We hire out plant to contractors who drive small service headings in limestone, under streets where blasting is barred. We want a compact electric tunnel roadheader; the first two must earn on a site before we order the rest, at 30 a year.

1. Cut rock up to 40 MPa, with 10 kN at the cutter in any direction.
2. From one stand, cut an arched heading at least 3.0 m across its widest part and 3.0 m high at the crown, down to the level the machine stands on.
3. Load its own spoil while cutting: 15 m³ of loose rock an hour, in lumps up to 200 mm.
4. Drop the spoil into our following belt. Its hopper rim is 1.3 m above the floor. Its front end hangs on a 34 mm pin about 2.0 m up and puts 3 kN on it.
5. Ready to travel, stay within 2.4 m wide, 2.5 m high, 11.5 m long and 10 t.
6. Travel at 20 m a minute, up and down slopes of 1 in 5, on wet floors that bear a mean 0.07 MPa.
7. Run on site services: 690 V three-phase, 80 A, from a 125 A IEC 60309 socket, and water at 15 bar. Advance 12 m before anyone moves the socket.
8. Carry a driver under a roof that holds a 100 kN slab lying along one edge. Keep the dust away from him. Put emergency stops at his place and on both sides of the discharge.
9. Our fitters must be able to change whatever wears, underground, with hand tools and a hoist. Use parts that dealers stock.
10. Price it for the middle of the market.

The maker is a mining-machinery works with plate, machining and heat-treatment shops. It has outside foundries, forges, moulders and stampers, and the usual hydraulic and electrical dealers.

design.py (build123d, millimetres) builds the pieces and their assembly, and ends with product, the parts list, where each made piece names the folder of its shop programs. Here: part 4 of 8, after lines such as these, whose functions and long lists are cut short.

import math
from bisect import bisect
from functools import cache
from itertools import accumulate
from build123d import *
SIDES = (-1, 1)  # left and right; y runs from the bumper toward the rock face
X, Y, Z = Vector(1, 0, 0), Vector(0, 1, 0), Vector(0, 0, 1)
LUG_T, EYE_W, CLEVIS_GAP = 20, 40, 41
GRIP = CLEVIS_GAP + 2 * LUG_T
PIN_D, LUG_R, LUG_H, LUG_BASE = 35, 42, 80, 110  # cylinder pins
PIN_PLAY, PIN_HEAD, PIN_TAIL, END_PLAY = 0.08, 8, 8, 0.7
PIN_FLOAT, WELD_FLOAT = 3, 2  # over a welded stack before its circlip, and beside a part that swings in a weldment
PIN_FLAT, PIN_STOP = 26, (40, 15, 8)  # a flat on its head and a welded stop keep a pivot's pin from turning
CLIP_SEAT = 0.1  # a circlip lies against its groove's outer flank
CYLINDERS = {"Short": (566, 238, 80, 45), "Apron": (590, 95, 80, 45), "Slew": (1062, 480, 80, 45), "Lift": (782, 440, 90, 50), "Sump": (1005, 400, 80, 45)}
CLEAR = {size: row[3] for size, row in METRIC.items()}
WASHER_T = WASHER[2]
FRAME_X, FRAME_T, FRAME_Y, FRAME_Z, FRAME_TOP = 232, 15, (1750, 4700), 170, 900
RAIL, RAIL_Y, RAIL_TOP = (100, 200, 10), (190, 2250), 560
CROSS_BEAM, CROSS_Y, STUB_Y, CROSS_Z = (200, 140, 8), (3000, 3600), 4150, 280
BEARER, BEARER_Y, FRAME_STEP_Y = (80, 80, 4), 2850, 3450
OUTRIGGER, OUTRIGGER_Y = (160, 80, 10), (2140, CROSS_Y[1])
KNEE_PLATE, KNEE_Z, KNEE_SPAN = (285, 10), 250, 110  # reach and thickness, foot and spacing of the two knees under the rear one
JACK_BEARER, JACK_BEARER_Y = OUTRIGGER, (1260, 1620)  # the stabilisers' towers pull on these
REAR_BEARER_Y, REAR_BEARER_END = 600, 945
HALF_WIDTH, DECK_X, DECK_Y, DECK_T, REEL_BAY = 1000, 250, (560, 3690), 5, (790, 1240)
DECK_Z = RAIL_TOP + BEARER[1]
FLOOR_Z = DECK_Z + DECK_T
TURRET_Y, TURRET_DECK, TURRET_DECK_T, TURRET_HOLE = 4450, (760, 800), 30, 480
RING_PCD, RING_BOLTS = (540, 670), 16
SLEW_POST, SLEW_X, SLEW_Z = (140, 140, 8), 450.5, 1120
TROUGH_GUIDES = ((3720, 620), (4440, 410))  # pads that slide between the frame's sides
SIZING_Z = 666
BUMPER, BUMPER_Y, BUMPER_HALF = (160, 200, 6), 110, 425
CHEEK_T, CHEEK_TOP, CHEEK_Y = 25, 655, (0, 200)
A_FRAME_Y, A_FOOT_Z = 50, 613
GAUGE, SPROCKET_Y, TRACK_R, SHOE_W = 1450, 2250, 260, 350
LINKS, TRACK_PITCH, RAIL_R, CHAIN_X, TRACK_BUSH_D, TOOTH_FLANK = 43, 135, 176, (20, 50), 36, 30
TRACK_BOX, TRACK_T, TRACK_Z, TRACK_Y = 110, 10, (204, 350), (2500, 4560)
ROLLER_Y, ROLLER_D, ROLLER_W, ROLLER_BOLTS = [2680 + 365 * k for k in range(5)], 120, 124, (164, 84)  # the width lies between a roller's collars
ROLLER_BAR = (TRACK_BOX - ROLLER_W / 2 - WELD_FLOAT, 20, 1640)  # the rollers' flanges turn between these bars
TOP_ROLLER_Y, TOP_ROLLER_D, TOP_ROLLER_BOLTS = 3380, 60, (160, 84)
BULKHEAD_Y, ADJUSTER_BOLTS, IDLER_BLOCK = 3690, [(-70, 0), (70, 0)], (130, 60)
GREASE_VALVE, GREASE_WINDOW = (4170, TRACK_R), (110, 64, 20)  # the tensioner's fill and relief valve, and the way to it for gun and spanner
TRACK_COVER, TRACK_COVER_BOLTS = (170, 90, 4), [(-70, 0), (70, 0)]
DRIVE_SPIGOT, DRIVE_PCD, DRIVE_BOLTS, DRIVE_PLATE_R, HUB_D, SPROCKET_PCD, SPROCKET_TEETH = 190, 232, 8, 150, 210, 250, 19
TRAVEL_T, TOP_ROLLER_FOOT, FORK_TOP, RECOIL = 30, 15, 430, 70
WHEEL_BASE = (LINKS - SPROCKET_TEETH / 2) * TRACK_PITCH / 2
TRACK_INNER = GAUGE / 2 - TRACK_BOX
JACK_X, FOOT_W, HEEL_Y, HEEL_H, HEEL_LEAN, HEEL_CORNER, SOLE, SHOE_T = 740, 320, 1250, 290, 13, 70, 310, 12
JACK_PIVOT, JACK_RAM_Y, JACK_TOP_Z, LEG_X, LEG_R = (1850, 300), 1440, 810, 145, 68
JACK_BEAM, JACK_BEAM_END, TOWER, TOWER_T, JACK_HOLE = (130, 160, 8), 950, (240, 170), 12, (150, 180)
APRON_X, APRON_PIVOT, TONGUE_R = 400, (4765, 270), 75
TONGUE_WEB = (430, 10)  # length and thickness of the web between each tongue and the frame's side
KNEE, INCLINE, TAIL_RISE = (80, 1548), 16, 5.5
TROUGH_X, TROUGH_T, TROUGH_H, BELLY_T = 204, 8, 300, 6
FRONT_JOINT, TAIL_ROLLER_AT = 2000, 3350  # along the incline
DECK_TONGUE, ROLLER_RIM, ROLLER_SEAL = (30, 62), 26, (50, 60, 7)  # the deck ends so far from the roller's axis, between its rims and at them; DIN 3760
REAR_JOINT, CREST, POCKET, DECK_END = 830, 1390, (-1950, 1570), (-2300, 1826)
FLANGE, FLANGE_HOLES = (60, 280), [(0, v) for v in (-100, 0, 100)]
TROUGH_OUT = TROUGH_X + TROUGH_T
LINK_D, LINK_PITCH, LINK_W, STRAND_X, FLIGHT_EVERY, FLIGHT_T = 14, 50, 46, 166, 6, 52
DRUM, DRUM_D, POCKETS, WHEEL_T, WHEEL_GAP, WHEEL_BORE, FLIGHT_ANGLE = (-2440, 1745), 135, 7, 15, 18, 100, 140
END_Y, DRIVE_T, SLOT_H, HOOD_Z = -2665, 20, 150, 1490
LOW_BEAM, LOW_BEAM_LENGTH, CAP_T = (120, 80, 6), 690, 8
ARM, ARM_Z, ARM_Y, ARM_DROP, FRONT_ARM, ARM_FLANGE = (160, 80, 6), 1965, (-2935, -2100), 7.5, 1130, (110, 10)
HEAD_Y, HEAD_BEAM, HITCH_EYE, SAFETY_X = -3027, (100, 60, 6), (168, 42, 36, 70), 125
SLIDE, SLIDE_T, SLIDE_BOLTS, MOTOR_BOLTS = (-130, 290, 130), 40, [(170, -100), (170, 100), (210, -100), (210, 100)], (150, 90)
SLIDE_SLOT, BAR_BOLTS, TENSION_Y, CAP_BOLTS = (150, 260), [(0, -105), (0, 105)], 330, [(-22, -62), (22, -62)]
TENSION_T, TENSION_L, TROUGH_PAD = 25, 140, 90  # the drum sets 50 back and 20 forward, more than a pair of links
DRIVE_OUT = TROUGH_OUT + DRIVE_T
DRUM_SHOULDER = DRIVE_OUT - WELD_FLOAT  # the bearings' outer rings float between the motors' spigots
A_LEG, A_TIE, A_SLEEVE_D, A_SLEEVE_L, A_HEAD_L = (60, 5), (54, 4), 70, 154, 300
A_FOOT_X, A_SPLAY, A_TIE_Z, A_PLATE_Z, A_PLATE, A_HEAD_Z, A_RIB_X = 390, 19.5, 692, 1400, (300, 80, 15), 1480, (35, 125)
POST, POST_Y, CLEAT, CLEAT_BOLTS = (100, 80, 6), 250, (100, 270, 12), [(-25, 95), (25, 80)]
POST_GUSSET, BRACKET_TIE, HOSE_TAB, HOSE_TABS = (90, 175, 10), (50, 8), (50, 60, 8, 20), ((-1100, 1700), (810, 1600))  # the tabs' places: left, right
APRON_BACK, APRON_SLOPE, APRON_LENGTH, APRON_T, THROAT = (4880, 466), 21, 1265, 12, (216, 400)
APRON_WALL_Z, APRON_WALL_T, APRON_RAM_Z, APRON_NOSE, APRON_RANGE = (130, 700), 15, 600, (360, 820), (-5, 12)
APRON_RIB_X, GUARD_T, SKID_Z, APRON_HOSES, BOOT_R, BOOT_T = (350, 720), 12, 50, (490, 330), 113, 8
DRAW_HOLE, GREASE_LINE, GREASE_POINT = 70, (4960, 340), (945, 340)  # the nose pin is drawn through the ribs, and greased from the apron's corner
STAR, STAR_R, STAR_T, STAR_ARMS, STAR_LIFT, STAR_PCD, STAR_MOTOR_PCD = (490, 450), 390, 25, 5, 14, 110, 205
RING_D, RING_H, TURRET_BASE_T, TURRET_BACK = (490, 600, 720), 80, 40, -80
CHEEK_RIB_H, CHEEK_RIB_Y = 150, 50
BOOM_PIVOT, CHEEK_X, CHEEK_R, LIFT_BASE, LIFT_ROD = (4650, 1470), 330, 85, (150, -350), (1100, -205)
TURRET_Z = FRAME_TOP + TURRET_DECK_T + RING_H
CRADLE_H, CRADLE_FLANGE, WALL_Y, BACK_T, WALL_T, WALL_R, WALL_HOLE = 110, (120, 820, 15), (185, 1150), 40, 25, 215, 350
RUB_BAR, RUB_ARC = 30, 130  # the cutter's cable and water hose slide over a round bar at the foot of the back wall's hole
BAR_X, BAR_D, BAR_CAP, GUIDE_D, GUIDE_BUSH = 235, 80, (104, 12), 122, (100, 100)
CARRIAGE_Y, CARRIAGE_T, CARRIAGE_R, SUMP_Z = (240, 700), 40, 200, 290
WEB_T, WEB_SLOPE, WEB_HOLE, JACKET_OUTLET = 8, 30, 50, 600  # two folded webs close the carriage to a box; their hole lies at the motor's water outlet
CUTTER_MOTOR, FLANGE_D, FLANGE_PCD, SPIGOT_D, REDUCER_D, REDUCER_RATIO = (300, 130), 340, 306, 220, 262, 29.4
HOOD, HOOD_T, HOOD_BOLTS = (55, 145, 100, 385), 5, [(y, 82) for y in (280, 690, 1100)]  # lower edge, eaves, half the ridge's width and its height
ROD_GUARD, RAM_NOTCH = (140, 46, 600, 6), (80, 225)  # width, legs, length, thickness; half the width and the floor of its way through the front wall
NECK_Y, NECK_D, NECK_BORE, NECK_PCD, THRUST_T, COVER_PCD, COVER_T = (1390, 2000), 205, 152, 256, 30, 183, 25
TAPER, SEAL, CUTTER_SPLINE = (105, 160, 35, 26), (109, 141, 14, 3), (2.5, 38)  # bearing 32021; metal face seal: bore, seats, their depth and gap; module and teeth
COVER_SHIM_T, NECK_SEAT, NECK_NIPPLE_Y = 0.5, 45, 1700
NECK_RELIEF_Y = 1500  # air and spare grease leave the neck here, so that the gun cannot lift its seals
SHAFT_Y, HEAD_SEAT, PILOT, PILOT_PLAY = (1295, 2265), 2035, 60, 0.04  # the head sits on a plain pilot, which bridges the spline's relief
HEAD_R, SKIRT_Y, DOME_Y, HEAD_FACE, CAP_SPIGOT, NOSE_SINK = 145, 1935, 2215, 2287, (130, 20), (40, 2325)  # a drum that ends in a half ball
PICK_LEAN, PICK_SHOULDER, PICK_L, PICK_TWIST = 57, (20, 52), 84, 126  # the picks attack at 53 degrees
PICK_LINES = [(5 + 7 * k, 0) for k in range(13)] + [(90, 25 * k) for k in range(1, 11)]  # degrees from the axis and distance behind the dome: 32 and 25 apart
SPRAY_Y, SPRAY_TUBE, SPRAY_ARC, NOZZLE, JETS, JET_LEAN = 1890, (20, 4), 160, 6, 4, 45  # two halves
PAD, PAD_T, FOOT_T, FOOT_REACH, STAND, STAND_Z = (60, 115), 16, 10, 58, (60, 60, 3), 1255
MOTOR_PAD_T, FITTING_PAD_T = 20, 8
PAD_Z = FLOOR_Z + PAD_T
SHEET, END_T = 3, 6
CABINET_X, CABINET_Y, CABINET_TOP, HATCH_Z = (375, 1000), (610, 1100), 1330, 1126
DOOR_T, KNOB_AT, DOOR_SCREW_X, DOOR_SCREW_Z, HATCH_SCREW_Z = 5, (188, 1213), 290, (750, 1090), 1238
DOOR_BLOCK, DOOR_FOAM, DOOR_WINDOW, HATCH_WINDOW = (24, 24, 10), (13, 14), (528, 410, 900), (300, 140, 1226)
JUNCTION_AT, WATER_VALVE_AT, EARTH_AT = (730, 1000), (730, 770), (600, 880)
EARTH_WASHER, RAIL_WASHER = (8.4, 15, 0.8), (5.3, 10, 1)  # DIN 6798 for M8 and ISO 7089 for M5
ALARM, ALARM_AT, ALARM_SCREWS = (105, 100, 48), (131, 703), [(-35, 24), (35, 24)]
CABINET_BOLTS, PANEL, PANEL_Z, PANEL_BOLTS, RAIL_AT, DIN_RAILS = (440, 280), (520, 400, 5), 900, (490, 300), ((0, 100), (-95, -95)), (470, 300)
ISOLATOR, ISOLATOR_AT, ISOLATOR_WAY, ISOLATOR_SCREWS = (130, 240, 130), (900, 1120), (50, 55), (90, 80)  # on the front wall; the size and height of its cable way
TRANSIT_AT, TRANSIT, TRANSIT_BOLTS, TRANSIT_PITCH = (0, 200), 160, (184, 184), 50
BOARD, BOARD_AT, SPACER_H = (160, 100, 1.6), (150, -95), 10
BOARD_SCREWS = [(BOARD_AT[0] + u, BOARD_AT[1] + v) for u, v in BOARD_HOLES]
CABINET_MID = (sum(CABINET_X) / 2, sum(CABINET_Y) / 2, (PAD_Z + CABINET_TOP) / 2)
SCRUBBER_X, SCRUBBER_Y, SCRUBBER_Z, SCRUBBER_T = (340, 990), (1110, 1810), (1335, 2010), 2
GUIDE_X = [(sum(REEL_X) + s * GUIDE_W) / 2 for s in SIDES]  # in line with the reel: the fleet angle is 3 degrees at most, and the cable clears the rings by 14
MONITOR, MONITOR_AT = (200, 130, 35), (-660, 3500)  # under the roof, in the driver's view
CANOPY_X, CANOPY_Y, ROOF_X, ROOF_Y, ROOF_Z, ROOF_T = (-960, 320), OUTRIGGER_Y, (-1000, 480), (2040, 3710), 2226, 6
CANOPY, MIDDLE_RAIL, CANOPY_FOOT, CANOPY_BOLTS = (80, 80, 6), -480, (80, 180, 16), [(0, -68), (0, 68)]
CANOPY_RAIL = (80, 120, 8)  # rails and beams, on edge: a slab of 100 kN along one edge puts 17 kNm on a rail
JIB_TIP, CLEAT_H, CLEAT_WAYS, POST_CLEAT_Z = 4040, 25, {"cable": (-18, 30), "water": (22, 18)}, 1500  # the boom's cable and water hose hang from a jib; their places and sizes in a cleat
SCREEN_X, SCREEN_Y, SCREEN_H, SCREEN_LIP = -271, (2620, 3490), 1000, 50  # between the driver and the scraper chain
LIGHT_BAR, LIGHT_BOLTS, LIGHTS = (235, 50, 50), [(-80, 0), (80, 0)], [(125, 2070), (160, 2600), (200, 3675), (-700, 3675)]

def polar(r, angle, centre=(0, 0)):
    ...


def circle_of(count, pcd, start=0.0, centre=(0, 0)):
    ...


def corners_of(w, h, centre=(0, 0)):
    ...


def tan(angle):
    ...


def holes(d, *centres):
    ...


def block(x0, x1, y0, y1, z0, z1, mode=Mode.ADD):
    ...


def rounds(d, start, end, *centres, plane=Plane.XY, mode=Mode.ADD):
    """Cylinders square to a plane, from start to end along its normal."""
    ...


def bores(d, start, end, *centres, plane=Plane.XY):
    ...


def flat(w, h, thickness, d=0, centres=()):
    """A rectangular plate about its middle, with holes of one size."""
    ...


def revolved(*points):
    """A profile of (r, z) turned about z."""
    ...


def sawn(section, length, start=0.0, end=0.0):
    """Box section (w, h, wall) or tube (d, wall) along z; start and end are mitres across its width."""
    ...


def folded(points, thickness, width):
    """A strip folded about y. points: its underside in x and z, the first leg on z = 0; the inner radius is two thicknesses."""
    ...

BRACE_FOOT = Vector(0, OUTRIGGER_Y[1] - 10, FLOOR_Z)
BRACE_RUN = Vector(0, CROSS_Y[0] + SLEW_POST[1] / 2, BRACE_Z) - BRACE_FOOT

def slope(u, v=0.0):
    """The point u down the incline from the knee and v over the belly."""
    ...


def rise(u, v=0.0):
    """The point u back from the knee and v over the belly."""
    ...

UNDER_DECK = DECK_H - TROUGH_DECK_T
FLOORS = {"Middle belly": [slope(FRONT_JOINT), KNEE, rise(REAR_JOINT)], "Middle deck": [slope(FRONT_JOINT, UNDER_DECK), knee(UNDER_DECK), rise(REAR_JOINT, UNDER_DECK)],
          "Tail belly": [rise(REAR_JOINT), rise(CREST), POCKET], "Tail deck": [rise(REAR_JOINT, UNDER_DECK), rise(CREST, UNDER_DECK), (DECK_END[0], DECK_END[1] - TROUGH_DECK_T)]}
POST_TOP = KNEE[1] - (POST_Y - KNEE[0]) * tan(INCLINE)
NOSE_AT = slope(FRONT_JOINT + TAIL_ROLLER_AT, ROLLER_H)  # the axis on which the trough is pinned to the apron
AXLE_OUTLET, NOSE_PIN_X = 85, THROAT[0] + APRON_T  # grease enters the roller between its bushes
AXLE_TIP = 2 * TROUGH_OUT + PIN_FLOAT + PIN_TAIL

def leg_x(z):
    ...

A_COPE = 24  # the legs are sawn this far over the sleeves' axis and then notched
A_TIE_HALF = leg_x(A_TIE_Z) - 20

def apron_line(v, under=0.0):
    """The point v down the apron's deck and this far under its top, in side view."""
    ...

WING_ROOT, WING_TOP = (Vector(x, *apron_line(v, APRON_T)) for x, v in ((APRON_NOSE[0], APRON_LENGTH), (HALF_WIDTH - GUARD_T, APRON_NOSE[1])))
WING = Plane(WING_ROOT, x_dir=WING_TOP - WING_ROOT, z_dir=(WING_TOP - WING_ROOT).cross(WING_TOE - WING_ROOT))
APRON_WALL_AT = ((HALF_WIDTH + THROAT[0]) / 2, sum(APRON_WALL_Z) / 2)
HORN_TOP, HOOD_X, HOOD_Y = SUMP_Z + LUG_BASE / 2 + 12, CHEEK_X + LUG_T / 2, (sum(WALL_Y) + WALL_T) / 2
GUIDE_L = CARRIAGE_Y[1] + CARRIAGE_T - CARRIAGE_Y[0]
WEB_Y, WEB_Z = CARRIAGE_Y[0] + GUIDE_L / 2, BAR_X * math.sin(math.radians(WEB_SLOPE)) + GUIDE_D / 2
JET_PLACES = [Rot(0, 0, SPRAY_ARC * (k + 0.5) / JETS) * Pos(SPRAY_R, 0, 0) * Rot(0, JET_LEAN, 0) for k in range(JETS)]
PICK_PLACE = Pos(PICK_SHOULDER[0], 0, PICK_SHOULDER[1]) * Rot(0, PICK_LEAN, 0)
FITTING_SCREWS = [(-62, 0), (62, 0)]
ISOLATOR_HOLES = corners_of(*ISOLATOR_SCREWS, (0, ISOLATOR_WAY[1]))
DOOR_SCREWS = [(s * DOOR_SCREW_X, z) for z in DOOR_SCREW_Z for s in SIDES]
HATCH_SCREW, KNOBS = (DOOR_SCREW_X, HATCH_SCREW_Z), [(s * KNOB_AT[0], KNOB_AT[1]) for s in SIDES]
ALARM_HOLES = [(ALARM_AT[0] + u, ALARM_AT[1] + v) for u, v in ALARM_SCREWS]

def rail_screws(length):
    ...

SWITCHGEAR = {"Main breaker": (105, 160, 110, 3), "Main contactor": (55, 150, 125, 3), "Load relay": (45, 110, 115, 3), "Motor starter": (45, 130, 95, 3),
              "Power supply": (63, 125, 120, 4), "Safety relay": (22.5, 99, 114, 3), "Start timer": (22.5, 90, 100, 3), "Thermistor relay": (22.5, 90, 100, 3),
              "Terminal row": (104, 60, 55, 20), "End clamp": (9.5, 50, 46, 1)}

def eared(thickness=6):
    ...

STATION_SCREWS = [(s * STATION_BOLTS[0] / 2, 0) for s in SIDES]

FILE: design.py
def make_monitor():
    """Hangs on its bracket under z = 0, and faces -y."""
    w, h, deep = MONITOR
    with BuildPart() as screen:
        block(-w / 2, w / 2, -deep / 2, deep / 2, -60 - h, -60)
        fillet(screen.edges().filter_by(Axis.Y), 8)
        block(15 - w / 2, w / 2 - 15, -deep / 2, 2 - deep / 2, -40 - h, -75, Mode.SUBTRACT)
        block(-30, 30, -8, 8, -60, 0)
        block(-w / 2, w / 2, -12, 12, -14, 0)
        bores(6, -14, 0, *LIGHT_BOLTS)
    return screen.part


def make_control_station():
    """Start and stop buttons for pump, cutter and fans; reset, lamps and horn; the emergency stop."""
    with BuildPart() as box:
        block(-155, 155, -35, 35, 0, 60)
        fillet(box.edges().filter_by(Axis.Z), 8)
        block(-182, 182, -12, 12, 0, 6)
        rounds(28, 60, 72, *[(-125 + 38 * k, v) for k in range(6) for v in ((-16, 16) if k < 3 else (0,))])
        with Locations((122, 0, 60)):
            add(revolved((0, 0), (14, 0), (14, 20), (20, 20), (20, 31), (12, 37), (0, 38)))
        bores(CLEAR[6], 0, 6, *STATION_SCREWS)
    return box.part


def make_canopy_post():
    return sawn(CANOPY, ROOF_Z - CANOPY_RAIL[1] - FLOOR_Z - MOTOR_PAD_T - CANOPY_FOOT[2])


def make_canopy_pad():
    return flat(*CANOPY_FOOT[:2], MOTOR_PAD_T, 16, CANOPY_BOLTS)


def make_canopy_foot():
    return flat(*CANOPY_FOOT, CLEAR[16], CANOPY_BOLTS)


def make_chain_screen():
    length = SCREEN_Y[1] - SCREEN_Y[0]
    return folded([(0, SCREEN_LIP), (0, 0), (length, 0), (length, SCREEN_LIP)], SHEET, SCREEN_H)


def make_canopy_beam():
    return sawn(CANOPY_RAIL, ROOF_X[1] - ROOF_X[0])


def make_canopy_rail():
    return sawn(CANOPY_RAIL, CANOPY_Y[1] - CANOPY_Y[0] - CANOPY[0])


def make_cable_jib():
    return sawn(CANOPY, JIB_TIP - CANOPY_Y[1] - CANOPY[0] / 2)


def make_cable_cleat():
    """Two jaws with rubber liners, which its screws draw shut on cable and hose; they run along y. It is drawn as one piece."""
    with BuildPart() as cleat:
        block(-46, 46, -22, 22, 0, 2 * CLEAT_H)
        fillet(cleat.edges().filter_by(Axis.Y).group_by(Axis.Z)[-1], 10)
        add(eared())
        rounds(12, 2 * CLEAT_H, 2 * CLEAT_H + 5, (5, -12), (5, 12))
        for x, d in CLEAT_WAYS.values():
            bores(d, -22, 22, (x, CLEAT_H), plane=Plane.XZ)
    return cleat.part


def make_roof():
    with BuildPart() as plate:
        with BuildSketch():
            with Locations((sum(ROOF_X) / 2, sum(ROOF_Y) / 2)):
                RectangleRounded(ROOF_X[1] - ROOF_X[0], ROOF_Y[1] - ROOF_Y[0], 30)
            holes(CLEAR[6], *[(x + u, y) for x, y in (*LIGHTS, MONITOR_AT) for u, _ in LIGHT_BOLTS])
        extrude(amount=ROOF_T)
    return plate.part


def make_light_bar():
    """Hangs under z = 0."""
    w, d, h = LIGHT_BAR
    with BuildPart() as lamp:
        block(-w / 2, w / 2, -d / 2, d / 2, -h, 0)
        fillet(lamp.edges().filter_by(Axis.X).group_by(Axis.Z)[0], 15)
        bores(6, -16, 0, *LIGHT_BOLTS)
    return lamp.part


def cap_bracket(low, high):
    """On an arm's cap, whose rear face is z = 0."""
    with BuildPart() as bracket:
        block(-34, 34, low, high, 0, 4)
        bores(CLEAR[8], 0, 4, *CAP_BOLTS)
    return bracket.part


def make_work_lamp():
    with BuildPart() as lamp:
        add(cap_bracket(-110, -50))
        with Locations((28, -130, 2)):
            add(revolved((0, 0), (36, 0), (50, 30), (53, 30), (53, 48), (46, 48), (30, 56), (0, 59)))
    return lamp.part.mirror(Plane.YZ)


def make_camera():
    with BuildPart() as camera:
        add(cap_bracket(-74, -4))
        block(-30, 30, -46, -6, 4, 48)
        block(-34, 34, -8, -4, 4, 62)
        rounds(26, 48, 54, (0, -27))
    return camera.part


# ---------------------------------------------------------------- places

def at(origin, z=Z, x=None):
    """The place whose z, and x if given, point these ways."""
    z = Vector(z)
    return Location(Plane(Vector(origin), x_dir=Vector(x) if x is not None else Y if abs(z.normalized().X) > 0.9 else X - z * (z.X / z.dot(z)), z_dir=z))


def upright(x, y=0.0, z=0.0, turn=0.0):
    """For a plate drawn in side view: its x runs forward, its y up, its thickness to the right."""
    return Pos(x, y, z) * Rot(turn, 0, 0) * Location(Plane.YZ)


def pair(inner, thickness, y=0.0, z=0.0, turn=0.0, about=0.0):
    """Left and right place of a side plate whose inner faces lie this far from the middle."""
    return [upright(about - inner - thickness, y, z, turn), upright(about + inner, y, z, turn)]


def across(x, y, z):
    """For a plate drawn as seen from behind; its thickness runs back from y."""
    return at((x, y, z), -Y, X)


def on(place, centres, z=0.0, flip=False):
    """Places of bolts in a pattern; their heads are on the +z side, or with flip on the other."""
    return [place * Pos(u, v, z) * Rot(180 * flip, 0, 0) for u, v in centres]


def point(place, *local):
    return (place * Pos(*local)).position


def way_of(place, direction=Z):
    return point(place, *direction) - place.position


def clevis(centre, axis, base):
    """The middle of a pinned joint: the pin goes in along axis, the lugs stand on the side of base."""
    return at(centre, axis, (-Vector(base)).cross(Vector(axis)))


PLACES, BOLTS, NUTS = {}, {}, {}
CYLINDER_PINS, PIVOT_PINS, LUGS, BOSSES, NIPPLES, PIN_STOPS, RAMS = {}, {}, {}, {}, {}, {}, {}


def place(name, places):
    """Adds copies of a piece, and gives their names."""
    first = len(PLACES.setdefault(name, []))
    PLACES[name] += places
    return [f"{name}-{first + k + 1}" for k in range(len(places))]


def bolts(name, size, length, places):
    BOLTS[name] = (size, length)
    return place(name, places)


def nuts(name, size, places):
    NUTS[name] = size
    return place(name, places)


def pin_stop(name, head):
    """Beside the flat of the pin whose head bears here."""
    PIN_STOPS[name] = place("Pin stop", [head * Pos(0, -PIN_FLAT - 0.5 - PIN_STOP[1] / 2, -PIN_STOP[2])])


def clipped(kind, face):
    """Shim and circlip on a pin that comes out of this face."""
    return [*place(f"{kind} shim", [face]), *place(f"{kind} circlip", [face * Pos(0, 0, PIN_FLOAT + CLIP_SEAT)])]


def pinned(name, middle, pivot=False, lugs=True):
    """Pin, shim, circlip and lugs of a joint; a pivot also has a boss with its bush, a grease nipple and a stop."""
    kind, pins = ("Pivot", PIVOT_PINS) if pivot else ("Cylinder", CYLINDER_PINS)
    pins[name] = (*place(f"{kind} pin", [middle * Pos(0, 0, -GRIP / 2)]), *clipped(kind, middle * Pos(0, 0, GRIP / 2)), middle)
    if lugs:
        LUGS[name] = place("Pivot lug" if pivot else "Lug", [middle * Pos(0, 0, -GRIP / 2), middle * Pos(0, 0, CLEVIS_GAP / 2)])
    if pivot:
        BOSSES[name] = (*place("Pivot boss", [middle * Pos(0, 0, -EYE_W / 2)]), *place("Pivot bush", [middle * Pos(0, 0, -EYE_W / 2)]))
        NIPPLES[name] = place("Grease nipple", on(middle, [(0, 0)], -GRIP / 2 - PIN_HEAD, flip=True))
        pin_stop(name, middle * Pos(0, 0, -GRIP / 2))


def ram(name, kind, base, rod, ports, lugs=(True, True)):
    """A cylinder between two clevises; ports: the side that its ports face; lugs: whether each end has a pair of its own."""
    pinned(f"{name} base", base, lugs=lugs[0])
    pinned(f"{name} rod", rod, lugs=lugs[1])
    along = rod.position - base.position
    up = along.cross(way_of(base)).normalized()
    barrel = at(base.position, up * math.copysign(1, up.dot(ports)), along)
    out = along.length - CYLINDERS[kind][0]
    RAMS[name] = {"copies": [*place(f"{kind} barrel", [barrel]), *place(f"{kind} rod", [barrel * Pos(out, 0, 0)])], "kind": kind, "barrel": barrel, "out": out}


HAND = {-1: "left", 1: "right"}

# Main frame
place("Frame side", pair(FRAME_X, FRAME_T))
place("Rail", [at((s * (FRAME_X - RAIL[0] / 2), RAIL_Y[0], RAIL_TOP - RAIL[1] / 2), Y, X) for s in SIDES])
place("Cross beam", [at((-TRACK_INNER, y, CROSS_Z), X) for y in CROSS_Y])
place("Stub beam", [at((s * (FRAME_X + FRAME_T), STUB_Y, CROSS_Z), s * X) for s in SIDES])
place("Bearer", [at((-HALF_WIDTH, BEARER_Y, DECK_Z - BEARER[1] / 2), X)])
place("Outrigger", [at((-HALF_WIDTH, OUTRIGGER_Y[0], DECK_Z - OUTRIGGER[1] / 2), X)])
for k in SIDES:
    y = OUTRIGGER_Y[0] + k * KNEE_SPAN / 2
    place("Outrigger knee", [at((-FRAME_X - FRAME_T, y - KNEE_PLATE[1] / 2, 0), Y, -X)])
    place("Frame web", [across(0, y + KNEE_PLATE[1] / 2, 0)])
place("Jack bearer", [at((-HALF_WIDTH, y, DECK_Z - BEARER[1] / 2), X) for y in JACK_BEARER_Y])
place("Rear bearer", [at((GUIDE_X[1], REAR_BEARER_Y, DECK_Z - BEARER[1] / 2), X)])
place("Front bearer", [at((s * (FRAME_X + FRAME_T), OUTRIGGER_Y[1], DECK_Z - OUTRIGGER[1] / 2), s * X) for s in SIDES])
place("Bearer prop", [Pos(s * SLEW_X, OUTRIGGER_Y[1], CROSS_Z + CROSS_BEAM[1] / 2) for s in SIDES])
place("Left deck", [Pos(0, 0, DECK_Z)])
place("Right deck", [Pos(0, 0, DECK_Z)])
place("Turret deck", [Pos(0, TURRET_Y, FRAME_TOP)])
place("Sizing plate", [across(0, FRAME_Y[1], (FRAME_TOP + SIZING_Z) / 2)])
place("Slew post", [Pos(s * SLEW_X, CROSS_Y[0], CROSS_Z + CROSS_BEAM[1] / 2) for s in SIDES])
place("Slew brace", [at(BRACE_FOOT + X * s * SLEW_X, BRACE_RUN, X.cross(-BRACE_RUN)) for s in SIDES])
place("Apron tongue", pair(APRON_X - LUG_T / 2, LUG_T))
place("Tongue web", [Pos(s * (APRON_X - LUG_T / 2 + FRAME_X + FRAME_T) / 2, STUB_Y + (CROSS_BEAM[0] + TONGUE_WEB[0]) / 2, APRON_PIVOT[1] - TONGUE_WEB[1] / 2) for s in SIDES])
place("Bumper", [at((-BUMPER_HALF, BUMPER_Y, RAIL_TOP - BUMPER[1] / 2), X)])
place("Bumper cheek", pair(BUMPER_HALF, CHEEK_T))
place("Hitch", [across(0, BUMPER_Y - BUMPER[0] / 2, RAIL_TOP - BUMPER[1] / 2)])

# Track units
for s in SIDES:
    x = s * GAUGE / 2
    for name, where in zip(("Track side", "Outer track side"), pair(TRACK_BOX - TRACK_T, TRACK_T, about=x)[::s]):
        place(name, [where])
    cover = at((x + s * TRACK_BOX, *GREASE_VALVE), s * X)
    place("Track cover", [cover])
    bolts("Track cover bolt", 8, 12, on(cover, TRACK_COVER_BOLTS, TRACK_COVER[2]))
    place("Track top", [Pos(x, TOP_ROLLER_Y, TRACK_Z[1])])
    place("Roller bar", [Pos(x, ROLLER_Y[2], TRACK_Z[0] - ROLLER_BAR[1]) * Rot(0, 0, turn) * Pos(TRACK_BOX - ROLLER_BAR[0] / 2, 0, 0) for turn in (90 + 90 * s, 90 - 90 * s)])
    place("Bulkhead", [across(x, y, sum(TRACK_Z) / 2) for y in (TRACK_Y[0] + LUG_T, BULKHEAD_Y)])
    place("Travel plate", [pair(TRACK_INNER - TRAVEL_T, TRAVEL_T, SPROCKET_Y, TRACK_R)[s > 0]])
    hub = at((x, SPROCKET_Y, TRACK_R), s * X)
    for name in ("Travel motor", "Travel hub", "Sprocket"):
        place(name, [hub])
    bolts("Travel bolt", 16, 50, on(hub, circle_of(DRIVE_BOLTS, DRIVE_PCD), -TRACK_BOX - TRAVEL_T, flip=True))
    bolts("Sprocket bolt", 16, 55, on(hub, circle_of(DRIVE_BOLTS, SPROCKET_PCD), 16))
    place("Track chain", [upright(x, SPROCKET_Y, TRACK_R)])
    for name in ("Roller axle", "Roller"):
        place(name, [upright(x, y, TRACK_R - RAIL_R + ROLLER_D / 2) for y in ROLLER_Y])
    bolts("Roller bolt", 12, 40, [p for y in ROLLER_Y for p in on(Pos(x, y, TRACK_Z[0] - ROLLER_BAR[1] - 20), corners_of(*ROLLER_BOLTS), flip=True)])
    place("Top roller axle", [upright(x, TOP_ROLLER_Y, TRACK_R + RAIL_R - TOP_ROLLER_D / 2)])
    place("Top roller", [upright(x - 61.5, TOP_ROLLER_Y, TRACK_R + RAIL_R - TOP_ROLLER_D / 2)])
    bolts("Top roller bolt", 10, 25, on(Pos(x, TOP_ROLLER_Y, TRACK_Z[1] + TRACK_T + TOP_ROLLER_FOOT), corners_of(*TOP_ROLLER_BOLTS)))
    for name in ("Idler yoke", "Idler"):
        place(name, [at((x, SPROCKET_Y + WHEEL_BASE, TRACK_R), s * X)])
    bolts("Adjuster bolt", 16, 40, on(across(x, BULKHEAD_Y - LUG_T, TRACK_R), ADJUSTER_BOLTS))

# Stabilisers
for s in SIDES:
    x, hand = s * JACK_X, HAND[s]
    place("Jack beam", [at((s * (FRAME_X + FRAME_T), JACK_PIVOT[0], RAIL_TOP - JACK_BEAM[1] / 2), s * X)])
    place("Tower top", [Pos(x, JACK_RAM_Y, JACK_TOP_Z + LUG_H)])
    place("Tower side", [across(x, JACK_RAM_Y + TOWER_T / 2 + k * (TOWER[0] - TOWER_T) / 2, (JACK_TOP_Z + LUG_H + FLOOR_Z) / 2) for k in SIDES])
    place("Jack shoe", [at((x, HEEL_Y + SOLE, 0), Z, -Y)])
    place("Jack leg", pair(LEG_X - LUG_T / 2, LUG_T, about=x))
    for k in SIDES:
        pinned(f"{hand} jack {k}", clevis((x + k * LEG_X, *JACK_PIVOT), -k * X, Z), pivot=True)
    ram(f"{hand} jack", "Short", clevis((x, JACK_RAM_Y, JACK_TOP_Z), -s * X, Z), clevis((x, JACK_RAM_Y, SHOE_T + LUG_H), -s * X, -Z), Y)

# Conveyor
FRONT_TROUGH = at((0, *slope(FRONT_JOINT)), (0, *polar(1, 90 - INCLINE)), (0, *polar(1, -INCLINE)))
place("Front side", pair(TROUGH_X, TROUGH_T, *slope(FRONT_JOINT), -INCLINE))
place("Front belly", [FRONT_TROUGH * Pos(TAIL_ROLLER_AT / 2, 0, 0)])
place("Front deck", [FRONT_TROUGH * Pos(0, 0, UNDER_DECK)])
place("Middle side", pair(TROUGH_X, TROUGH_T, *KNEE))
place("Tail side", pair(TROUGH_X, TROUGH_T, *DRUM))
for name, (a, b, _) in FLOORS.items():
    ahead = Vector(0, b[0] - a[0], b[1] - a[1])
    place(name, [at((0, *a), ahead.cross(X), ahead)])
for s in SIDES:
    place("Trough pad", [pair(TROUGH_OUT, FRAME_X - TROUGH_OUT - WELD_FLOAT, y, z, -INCLINE)[s > 0] for y, z in TROUGH_GUIDES])
    for middle, angle in ((slope(FRONT_JOINT, TROUGH_H / 2), INCLINE), (rise(REAR_JOINT, TROUGH_H / 2), TAIL_RISE)):
        joint = at((s * (TROUGH_OUT + FLANGE[0] / 2), *middle), (0, *polar(1, 180 - angle)), X)
        place("Trough flange", [joint * Pos(0, 0, -LUG_T), joint])
        bolts("Flange bolt", 16, 60, on(joint, FLANGE_HOLES, LUG_T))
        nuts("Flange nut", 16, on(joint, FLANGE_HOLES, -LUG_T, flip=True))
place("Tail roller", [upright(0, *NOSE_AT)])
place("Roller seal", [at((s * (TROUGH_X - 1 - ROLLER_SEAL[2]), *NOSE_AT), s * X) for s in SIDES])
ROLLER_BUSHES = place("Pivot bush", [at((s * (TROUGH_X - 2 - ROLLER_SEAL[2]), *NOSE_AT), -s * X) for s in SIDES])
place("Scraper chain", [upright(0, *DRUM)])

# Drive frame, head frame and drum
place("Drive plate", pair(TROUGH_OUT, DRIVE_T, *DRUM))
place("Hood wall", [across(0, POCKET[0] + DRIVE_T, (POCKET[1] + HOOD_Z + 5) / 2)])
place("Head beam", [at((-DRIVE_OUT, HEAD_Y + HEAD_BEAM[0] / 2, ARM_Z + (ARM[0] - HEAD_BEAM[1]) / 2), X)])
place("Hitch eye", [at((0, HEAD_Y, ARM_Z + (ARM[0] - HEAD_BEAM[1] - HITCH_EYE[3]) / 2), Z, -Y)])
DRUM_AT = upright(0, *DRUM, FLIGHT_ANGLE)
place("Drum", [DRUM_AT])
for s in SIDES:
    x, side = s * (DRIVE_OUT + ARM[1] / 2), s > 0
    place("Low beam", [at((x, END_Y + CAP_T, HOOD_Z + LOW_BEAM[0] / 2), Y, Z)])
    place("Beam cap", [across(x, END_Y + CAP_T + y, HOOD_Z + LOW_BEAM[0] / 2) for y in (0, LOW_BEAM_LENGTH + CAP_T)])
    place("Rear arm", [at((x, ARM_Y[0], ARM_Z), Y, Z)])
    place("Front arm", [at((x, ARM_Y[1], ARM_Z), (0, *polar(1, -ARM_DROP)), (0, *polar(1, 90 - ARM_DROP)))])
    place("Arm flange", [at((x + s * 8, HEAD_Y, ARM_Z + ARM[0] / 2), Z, Y)])
    place("Arm cap", [across(x, ARM_Y[0], ARM_Z)])
    place("Arm nose", [pair(DRIVE_OUT, ARM[1], HEAD_Y, ARM_Z + ARM[0] / 2)[side]])
    place("Safety lug", [at((s * SAFETY_X + LUG_T / 2, HEAD_Y, ARM_Z + (ARM[0] - HEAD_BEAM[1]) / 2), -X, -Y)])
    place("Slot bar", [pair(DRIVE_OUT, 25, END_Y + 20, DRUM[1])[side]])
    bolts("Bar bolt", 12, 45, on(at((s * (DRIVE_OUT + 25), END_Y + 20, DRUM[1]), s * X), BAR_BOLTS))
    place("Slide plate", [pair(DRIVE_OUT, SLIDE_T, *DRUM)[side]])
    flange = at((s * (DRIVE_OUT + SLIDE_T), *DRUM), s * X)
    place("Slide washer", on(flange, SLIDE_BOLTS))
    bolts("Slide bolt", 16, 60, on(flange, SLIDE_BOLTS, WASHER_T))
    bolts("Drum motor bolt", 16, 60, on(flange, corners_of(*MOTOR_BOLTS), -SLIDE_T, flip=True))
    place("Drum motor", [flange])
    place("Drum motor shaft", [at(flange.position, s * X, way_of(DRUM_AT, X))])
    for name in ("Drum bearing outer", "Drum bearing inner"):
        place(name, [at((s * DRUM_SHOULDER, *DRUM), s * X)])
    place("Tension block", [at((s * DRIVE_OUT, DRUM[0] + TENSION_Y, DRUM[1]), Y, s * Z)])
    screw = at((s * (DRIVE_OUT + SLIDE_T / 2 + 2), *DRUM), Y)
    bolts("Tension bolt", 20, TENSION_L, [screw * Pos(0, 0, SLIDE[1] + TENSION_L)])
    nuts("Tension nut", 20, [screw * Pos(0, 0, TENSION_Y + TENSION_T)])
    place("Chain wheel", [DRUM_AT * Pos(0, 0, s * (STRAND_X + k * (WHEEL_GAP + WHEEL_T) / 2) - WHEEL_T / 2) for k in SIDES])
    place("Wheel spacer", [DRUM_AT * Pos(0, 0, s * STRAND_X - WHEEL_GAP / 2)])

# A-frame and posts
for s in SIDES:
    up = Vector(-s * tan(A_SPLAY), 0, 1).normalized()
    inside = lambda z: s * (leg_x(z) - A_LEG[0] / 2 / math.cos(math.radians(A_SPLAY)))
    place("Frame leg", [at((s * leg_x(A_FOOT_Z + A_COPE), A_FRAME_Y, A_FOOT_Z + A_COPE), up, s * Y.cross(up))])
    place("Frame sleeve", [pair(BUMPER_HALF - PIN_FLOAT - A_SLEEVE_L, A_SLEEVE_L, A_FRAME_Y, A_FOOT_Z, -90)[s > 0]])
    place("Frame rib", [pair(x - LUG_T / 2, LUG_T, A_FRAME_Y, A_HEAD_Z)[s > 0] for x in A_RIB_X])
    for name, z in (("Foot gusset", A_TIE_Z + A_TIE[0] / 2), ("Head gusset", A_PLATE_Z)):
        place(name, [at((inside(z), A_FRAME_Y + s * 5, z), -s * Y, s * X)])
    place("Frame bracket", [pair(A_HEAD_L / 2 + WELD_FLOAT, TROUGH_OUT - A_HEAD_L / 2 - WELD_FLOAT, A_FRAME_Y, A_HEAD_Z)[s > 0]])
    place("Post", [at((s * (TROUGH_OUT - WELD_FLOAT - POST[1] / 2), POST_Y, RAIL_TOP), Z, Y)])
    place("Post gusset", [upright(s * (TROUGH_OUT - WELD_FLOAT - POST[1] / 2) - POST_GUSSET[2] / 2, POST_Y - POST[0] / 2, RAIL_TOP)])
    place("Hose tab", [at((s * (TROUGH_OUT + HOSE_TAB[0] / 2), *HOSE_TABS[s > 0]), Y, s * X)])
    place("Post cleat", [pair(TROUGH_OUT, CLEAT[2], POST_Y, POST_TOP)[s > 0]])
    bolts("Cleat bolt", 8, 20, [at((s * (TROUGH_OUT + CLEAT[2]), POST_Y + y, POST_TOP + z), s * X) for y, z in CLEAT_BOLTS])
place("Bracket tie", [at((0, *rise(110 - BRACKET_TIE[0] / 2)), (0, *polar(-1, 90 - TAIL_RISE)), X)])
place("Frame tie", [at((-A_TIE_HALF, A_FRAME_Y, A_TIE_Z), X, Z)])
place("Frame plate", [Pos(0, A_FRAME_Y, A_PLATE_Z)])
place("Frame head", [upright(-A_HEAD_L / 2, A_FRAME_Y, A_HEAD_Z)])
LONG_PINS = {}
for name, kind, half, (y, z) in (("nose", "Nose pin", NOSE_PIN_X, NOSE_AT), ("frame head", "Axle pin", TROUGH_OUT, (A_FRAME_Y, A_HEAD_Z)), ("frame foot", "Frame pin", BUMPER_HALF + CHEEK_T, (A_FRAME_Y, A_FOOT_Z))):
    LONG_PINS[name] = (*place(kind, [at((half, y, z), -X)]), *clipped("Pivot", at((-half, y, z), -X)))
    if kind != "Frame pin":
        pin_stop(name, at((half, y, z), -X))
NIPPLES["frame head"] = place("Grease nipple", [at((TROUGH_OUT - AXLE_TIP, A_FRAME_Y, A_HEAD_Z), -X)])
FOOT_SHIMS = place("Pivot shim", [at((s * BUMPER_HALF, A_FRAME_Y, A_FOOT_Z), -s * X) for s in SIDES])
NIPPLES["sleeves"] = place("Grease nipple", [where * at((0, A_SLEEVE_D / 2, A_SLEEVE_L / 2), Y) for where in PLACES["Frame sleeve"]])

# Apron
APRON = at((0, *apron_line(0, APRON_T)), (0, *polar(1, 90 - APRON_SLOPE)), X)
place("Apron deck", [APRON])
place("Apron wing", [at(*[Vector(-v.X, v.Y, v.Z) for v in (WING_ROOT + WING.z_dir * APRON_T, -WING.z_dir, WING.x_dir)]), Location(WING)])
place("Boot", [at((0, *NOSE_AT), way_of(APRON), way_of(APRON, Y)) * Pos(0, 0, -BOOT_R - BOOT_T)])
STARS = {s: APRON * Pos(s * STAR[0], STAR[1], 0) for s in SIDES}

for s in SIDES:
    x, wall, hand = s * APRON_X, APRON_BACK[0] - APRON_WALL_T, HAND[s]
    place("Apron wall", [at((s * APRON_WALL_AT[0], wall + APRON_WALL_T * (s > 0), APRON_WALL_AT[1]), -s * Y, s * X)])
    place("Throat rib", [pair(THROAT[0], APRON_T, *APRON_BACK)[s > 0]])
    place("Apron rib", [pair(inner, APRON_T, *APRON_BACK)[s > 0] for inner in APRON_RIB_X])
    place("Apron guard", [pair(HALF_WIDTH - GUARD_T, GUARD_T, *APRON_BACK)[s > 0]])
    top = APRON_T + STAR_LIFT
    place("Star motor", [STARS[s]])
    place("Star shaft", [STARS[s]])
    bolts("Star motor bolt", 12, 30, on(STARS[s], circle_of(6, STAR_MOTOR_PCD), APRON_T))
    place("Star", [STARS[s] * (Pos(0, 0, top) if s < 0 else Pos(0, 0, top + STAR_T) * Rot(0, 180, 0))])
    place("Star cone", [STARS[s] * Pos(0, 0, top + STAR_T)])
    bolts("Star bolt", 12, 45, on(STARS[s], circle_of(6, STAR_PCD), top + STAR_T))
    place("Apron cheek", pair(CLEVIS_GAP / 2, LUG_T, *APRON_PIVOT, about=x))
    pinned(f"{hand} apron", clevis((x, *APRON_PIVOT), s * X, Y), pivot=True, lugs=False)
    ram(f"{hand} apron ram", "Apron", clevis((x, STUB_Y, CROSS_Z + CROSS_BEAM[1] / 2 + LUG_H), -s * X, -Z), clevis((x, wall - LUG_H, APRON_RAM_Z), -s * X, Y), Z, lugs=(True, False))
GREASE_ELBOWS = [at((NOSE_PIN_X + PIN_HEAD, *NOSE_AT), X, -Y), at((GREASE_POINT[0], APRON_BACK[0], GREASE_POINT[1]), Y, -X)]
place("Grease elbow", GREASE_ELBOWS)
NIPPLES["grease line"] = place("Grease nipple", [across(GREASE_POINT[0], APRON_BACK[0] - APRON_WALL_T, GREASE_POINT[1])])

# Turret
RING = Pos(0, TURRET_Y, FRAME_TOP + TURRET_DECK_T)
place("Slew ring outer", [RING])
place("Slew ring inner", [RING])
bolts("Ring bolt", 16, 90, on(RING, circle_of(RING_BOLTS, RING_PCD[1], 180 / RING_BOLTS), RING_H - 20))
place("Turret base", [RING * Pos(0, 0, RING_H)])
bolts("Turret bolt", 16, 65, on(RING, circle_of(RING_BOLTS, RING_PCD[0], 180 / RING_BOLTS), RING_H + TURRET_BASE_T))
place("Turret web", [across(0, TURRET_Y + LUG_T / 2, TURRET_Z + TURRET_BASE_T + 55)])
BOOM = at((0, *BOOM_PIVOT), Y, -X)  # z runs along the boom, y is up


def on_boom(x, y, z=0.0):
    return Vector(x, BOOM_PIVOT[0] + y, BOOM_PIVOT[1] + z)


for s in SIDES:
    x, hand = s * CHEEK_X, HAND[s]
    place("Turret cheek", pair(CLEVIS_GAP / 2, LUG_T, *BOOM_PIVOT, about=x)[::s])
    place("Cheek rib", [across(x, TURRET_Y + k * CHEEK_RIB_Y + LUG_T / 2, TURRET_Z + TURRET_BASE_T + CHEEK_RIB_H / 2) for k in SIDES])
    pinned(f"{hand} boom", clevis(on_boom(x, 0), -s * X, -Z), pivot=True, lugs=False)
    ram(f"{hand} slew", "Slew", clevis((s * SLEW_X, CROSS_Y[0] + SLEW_POST[1] / 2 + LUG_H, SLEW_Z), -Z, -Y), clevis((s * SLEW_X, TURRET_Y, SLEW_Z), -Z, -s * X), -s * X)
    ram(f"{hand} lift", "Lift", clevis(on_boom(x, *LIFT_BASE), -s * X, -Z), clevis(on_boom(x, *LIFT_ROD), -s * X, Z), -Z, lugs=(False, True))

# Boom
place("Cradle side", pair(CHEEK_X - LUG_T / 2, LUG_T, *BOOM_PIVOT))
place("Cradle back", [BOOM * Pos(0, 0, WALL_Y[0])])
place("Rub bar", [BOOM * Pos(0, 0, WALL_Y[0] - RUB_BAR / 2) * Rot(0, 0, -90 - RUB_ARC / 2)])
place("Cradle front", [BOOM * Pos(0, 0, WALL_Y[1])])
place("Cradle pan", [Pos(on_boom(LUG_T / 2 - CHEEK_X, (WALL_Y[0] + BACK_T + WALL_Y[1]) / 2, -CRADLE_H))])
place("Boom hood", [at(on_boom(0, HOOD_Y, HOOD[3]), -Z, -X)])
place("Rod guard", [at(on_boom(0, NECK_Y[0] - ROD_GUARD[2] / 2, HORN_TOP + ROD_GUARD[3]), -Z, -X)])
place("Carriage back", [BOOM * Pos(0, 0, CARRIAGE_Y[0] + CARRIAGE_T - LUG_T)])
place("Carriage front", [BOOM * Pos(0, 0, CARRIAGE_Y[1])])
place("Carriage web", [at(on_boom(0, WEB_Y, k * (WEB_Z + WEB_T)), -k * Z, -k * X) for k in SIDES])
for s in SIDES:
    bar = BOOM * Pos(-s * BAR_X, 0, 0)
    place("Cradle flange", [Pos(on_boom(s * CHEEK_X, WALL_Y[1] + WALL_T + 15 - CRADLE_FLANGE[1] / 2, -CRADLE_H - CRADLE_FLANGE[2]))])
    place("Guide bar", [bar * Pos(0, 0, WALL_Y[0])])
    ends = [bar * Pos(0, 0, WALL_Y[0]) * Rot(180, 0, 0), bar * Pos(0, 0, WALL_Y[1] + WALL_T)]
    place("Bar cap", ends)
    bolts("Bar cap bolt", 20, 45, [end * Pos(0, 0, BAR_CAP[1]) for end in ends])
    place("Guide tube", [bar * Pos(0, 0, CARRIAGE_Y[0]) * Rot(0, 0, 90 * s)])
    bolts("Hood bolt", 10, 20, [at(on_boom(s * (HOOD_X + HOOD_T), y, z), s * X) for y, z in HOOD_BOLTS])
    for name in ("Guide bush", "Bar wiper"):
        place(name, [bar * Pos(0, 0, CARRIAGE_Y[0]), bar * Pos(0, 0, CARRIAGE_Y[0] + GUIDE_L) * Rot(180, 0, 0)])
NIPPLES["carriage"] = place("Grease nipple", [at(on_boom(s * (BAR_X + GUIDE_D / 2), CARRIAGE_Y[0] + GUIDE_L / 2), s * X) for s in SIDES])  # reached through the cradle's windows
NIPPLES["neck"] = place("Grease nipple", [at(on_boom(0, NECK_NIPPLE_Y, NECK_D / 2))]) + place("Grease relief", [at(on_boom(0, NECK_RELIEF_Y, NECK_D / 2))])
for name in ("Cutter motor", "Cutter rotor", "Slip clutch", "Reducer", "Reducer sun", "Reducer carrier", "Neck", "Cutter shaft", "Cutter head", "Nose cap"):
    place(name, [BOOM])
bolts("Reducer bolt", 16, 80, on(BOOM, circle_of(8, FLANGE_PCD, 22.5), CARRIAGE_Y[1] + CARRIAGE_T + 22))
place("Thrust plate", [BOOM * Pos(0, 0, NECK_Y[0])])
bolts("Neck bolt", 16, 55, on(BOOM, circle_of(8, NECK_PCD, 22.5), NECK_Y[0] + THRUST_T))
for name in ("Taper outer", "Taper inner"):
    place(name, [BOOM * Pos(0, 0, NECK_Y[0] + 10), BOOM * Pos(0, 0, NECK_Y[1] - 10) * Rot(180, 0, 0)])
SPRAYS = [BOOM * Pos(0, 0, SPRAY_Y) * Rot(0, 0, middle - SPRAY_ARC / 2) for middle in (0, 180)]
place("Spray ring", SPRAYS)
place("Spray nozzle", [half * jet * Pos(0, 0, SPRAY_TUBE[0] / 2 + 0.05) for half in SPRAYS for jet in JET_PLACES])
COVER = BOOM * Pos(0, 0, NECK_Y[1] + COVER_SHIM_T)
place("Cover shim", [BOOM * Pos(0, 0, NECK_Y[1])])
place("Seal cover", [COVER])
for name in ("Shaft seal", "Seal toric"):
    place(name, [BOOM * Pos(0, 0, HEAD_SEAT - SEAL[3] - SEAL[2]), BOOM * Pos(0, 0, HEAD_SEAT + SEAL[2]) * Rot(180, 0, 0)])
bolts("Cover bolt", 10, 45, on(COVER, circle_of(6, COVER_PCD), COVER_T))
place("Nose bolt", [BOOM * Pos(0, 0, NOSE_SINK[1])])
ram("sump", "Sump", clevis(on_boom(0, WALL_Y[0] + BACK_T + LUG_H, SUMP_Z), -Z, -Y), clevis(on_boom(0, NECK_Y[0] - LUG_H, SUMP_Z), -Z, Y), -X)
# Each pick has a line of its own; its block stands back by the angle that the tip leads, so that the pick lies along its path
PICK_TIP = Vector(*polar(PICK_L, 90 - PICK_LEAN, PICK_SHOULDER)) + Y * HEAD_R
SEATS = [BOOM * Rot(0, 0, PICK_TWIST * k) * Pos(0, 0, DOME_Y - back) * Rot(0, tilt, 0) * Rot(PICK_TIP.get_angle(Y), 0, 0) * Pos(0, 0, HEAD_R) * Rot(0, 0, 90) for k, (tilt, back) in enumerate(PICK_LINES)]
place("Pick block", SEATS)
place("Pick", [seat * PICK_PLACE for seat in SEATS])
CUTTER_TIP = on_boom(0, DOME_Y + round(PICK_TIP.length))

MOUNTS = {}


def mount(name, thickness, spots, level=Pos(0, 0, FLOOR_Z), feet=False):
    """Welded pads and M12 bolts at (x, y, turn): under the feet of posts that stand there, or under bolt holes there."""
    pads = [level * Pos(x, y, 0) * Rot(0, 0, turn) * Pos(0, 0 if feet else -FOOT_REACH, 0) for x, y, turn in spots]
    length = max(n for n in (16, 20, 25) if n <= thickness + PAD_T - 1)
    MOUNTS[name] = (place("Mount pad", pads), bolts(f"Pad bolt {length}", 12, length, [p * Pos(0, FOOT_REACH, PAD_T + thickness) for p in pads]), place("Foot", [p * Pos(0, 0, PAD_T) for p in pads]) if feet else [])


def pattern(size, centre=(0, 0)):
    """Four bolt holes; the pads' tails point inward."""
    return [(x, y, 0 if y > centre[1] else 180) for x, y in corners_of(*size, centre)]


def case(floor, roof, where, w, h):
    place(floor, [where])
    place(roof, [where * Pos(w, 0, h) * Rot(0, 180, 0)])


# Cabinet
mount("cabinet", SHEET, pattern(CABINET_BOLTS, CABINET_MID))
place("Cabinet body", [at((CABINET_MID[0], CABINET_Y[0] + SHEET, PAD_Z), Z, Y)])
place("Cabinet roof", [Pos(*CABINET_MID[:2], CABINET_TOP - SHEET)])
place("Cabinet left", [upright(CABINET_X[0], *CABINET_MID[1:])])
place("Cabinet right", [upright(CABINET_X[1] - END_T, *CABINET_MID[1:])])
DOOR = across(CABINET_MID[0], CABINET_Y[0] + DOOR_T, 0)
place("Door rim", [DOOR * Pos(0, 0, -DOOR_BLOCK[2] - SHEET)])
place("Door block", on(DOOR, [*DOOR_SCREWS, HATCH_SCREW], -DOOR_BLOCK[2]))
EARTH = Pos(*EARTH_AT, PAD_Z + SHEET + DOOR_BLOCK[2])
place("Stud block", [*on(DOOR, KNOBS, -DOOR_BLOCK[2]), EARTH * Pos(0, 0, -DOOR_BLOCK[2])])
place("Earth lug", [EARTH])
place("Earth washer", [EARTH * Pos(0, 0, 3)])
bolts("Earth screw", 8, 12, [EARTH * Pos(0, 0, 3 + EARTH_WASHER[2])])
for name in ("Door seal", "Hatch seal"):
    place(name, [DOOR * Pos(0, 0, -DOOR_BLOCK[2])])
JUNCTION, WATER_VALVE = (at((CABINET_X[0], *spot), -X, -Y) for spot in (JUNCTION_AT, WATER_VALVE_AT))
place("Junction box", [JUNCTION])
place("Water valve", [WATER_VALVE])
bolts("Side screw", 6, 12, on(JUNCTION, FITTING_SCREWS, 6) + on(WATER_VALVE, FITTING_SCREWS, 6))
place("Cabinet door", [DOOR])
place("Cabinet hatch", [DOOR])
bolts("Door screw", 6, 12, on(DOOR, [*DOOR_SCREWS, HATCH_SCREW], DOOR_T))
place("Hatch knob", [p * Rot(0, 0, turn) for p, turn in zip(on(DOOR, KNOBS, DOOR_T), (0, 30))])
place("Reversing alarm", on(DOOR, [ALARM_AT], DOOR_T))
bolts("Alarm screw", 6, 12, on(DOOR, ALARM_HOLES, flip=True))
TRANSIT_FRAME = at((CABINET_X[0], CABINET_MID[1] + TRANSIT_AT[0], CABINET_MID[2] + TRANSIT_AT[1]), -X, -Y)
place("Cable transit", [TRANSIT_FRAME])
bolts("Transit screw", 6, 12, on(TRANSIT_FRAME, corners_of(*TRANSIT_BOLTS), 5))
WALL = across(CABINET_MID[0], CABINET_Y[1] - SHEET, PANEL_Z)
SWITCH_BOX = at((ISOLATOR_AT[0], CABINET_Y[1], ISOLATOR_AT[1]), Y, -X)
place("Isolator", [SWITCH_BOX])
bolts("Isolator screw", 6, 12, on(SWITCH_BOX, ISOLATOR_HOLES, -SHEET, flip=True))
mount("panel", PANEL[2], pattern(PANEL_BOLTS), WALL)
place("Switch panel", [WALL * Pos(0, 0, PAD_T)])
PANEL_FACE = WALL * Pos(0, 0, PAD_T + PANEL[2])
ROWS, GEAR_AT = [], {}
for (kind, *names), middle, length in zip((["Power rail", "Main breaker", "Main contactor", "Load relay", "Main contactor", *["Motor starter"] * 3], ["Control rail", "Power supply", "Safety relay", "Start timer", "Thermistor relay", "Terminal row"]), RAIL_AT, DIN_RAILS):
    rail, edge = PANEL_FACE * Pos(*middle, 0), 20 - length / 2
    washers = place("Rail washer", on(rail, rail_screws(length), 1))
    ROWS.append((*place(kind, [rail]), (washers, bolts("Rail screw", 5, 6, on(rail, rail_screws(length), 1 + RAIL_WASHER[2]))), []))
    for name in ("End clamp", *names, "End clamp"):
        where = rail * Pos(edge + SWITCHGEAR[name][0] / 2, 0, 0)
        ROWS[-1][2].extend(place(name, [where]))
        GEAR_AT[ROWS[-1][2][-1]] = where
        edge += SWITCHGEAR[name][0] + 0.2
place("Board spacer", on(PANEL_FACE, BOARD_SCREWS))
place("Relay board", on(PANEL_FACE, [BOARD_AT], SPACER_H))
bolts("Board screw", 4, 16, on(PANEL_FACE, BOARD_SCREWS, SPACER_H + BOARD[2]))

# Dust scrubbers
SCRUBBER_MID, FANS, STAND_POSTS = (sum(SCRUBBER_X) / 2, sum(SCRUBBER_Y) / 2, sum(SCRUBBER_Z) / 2), {}, {}
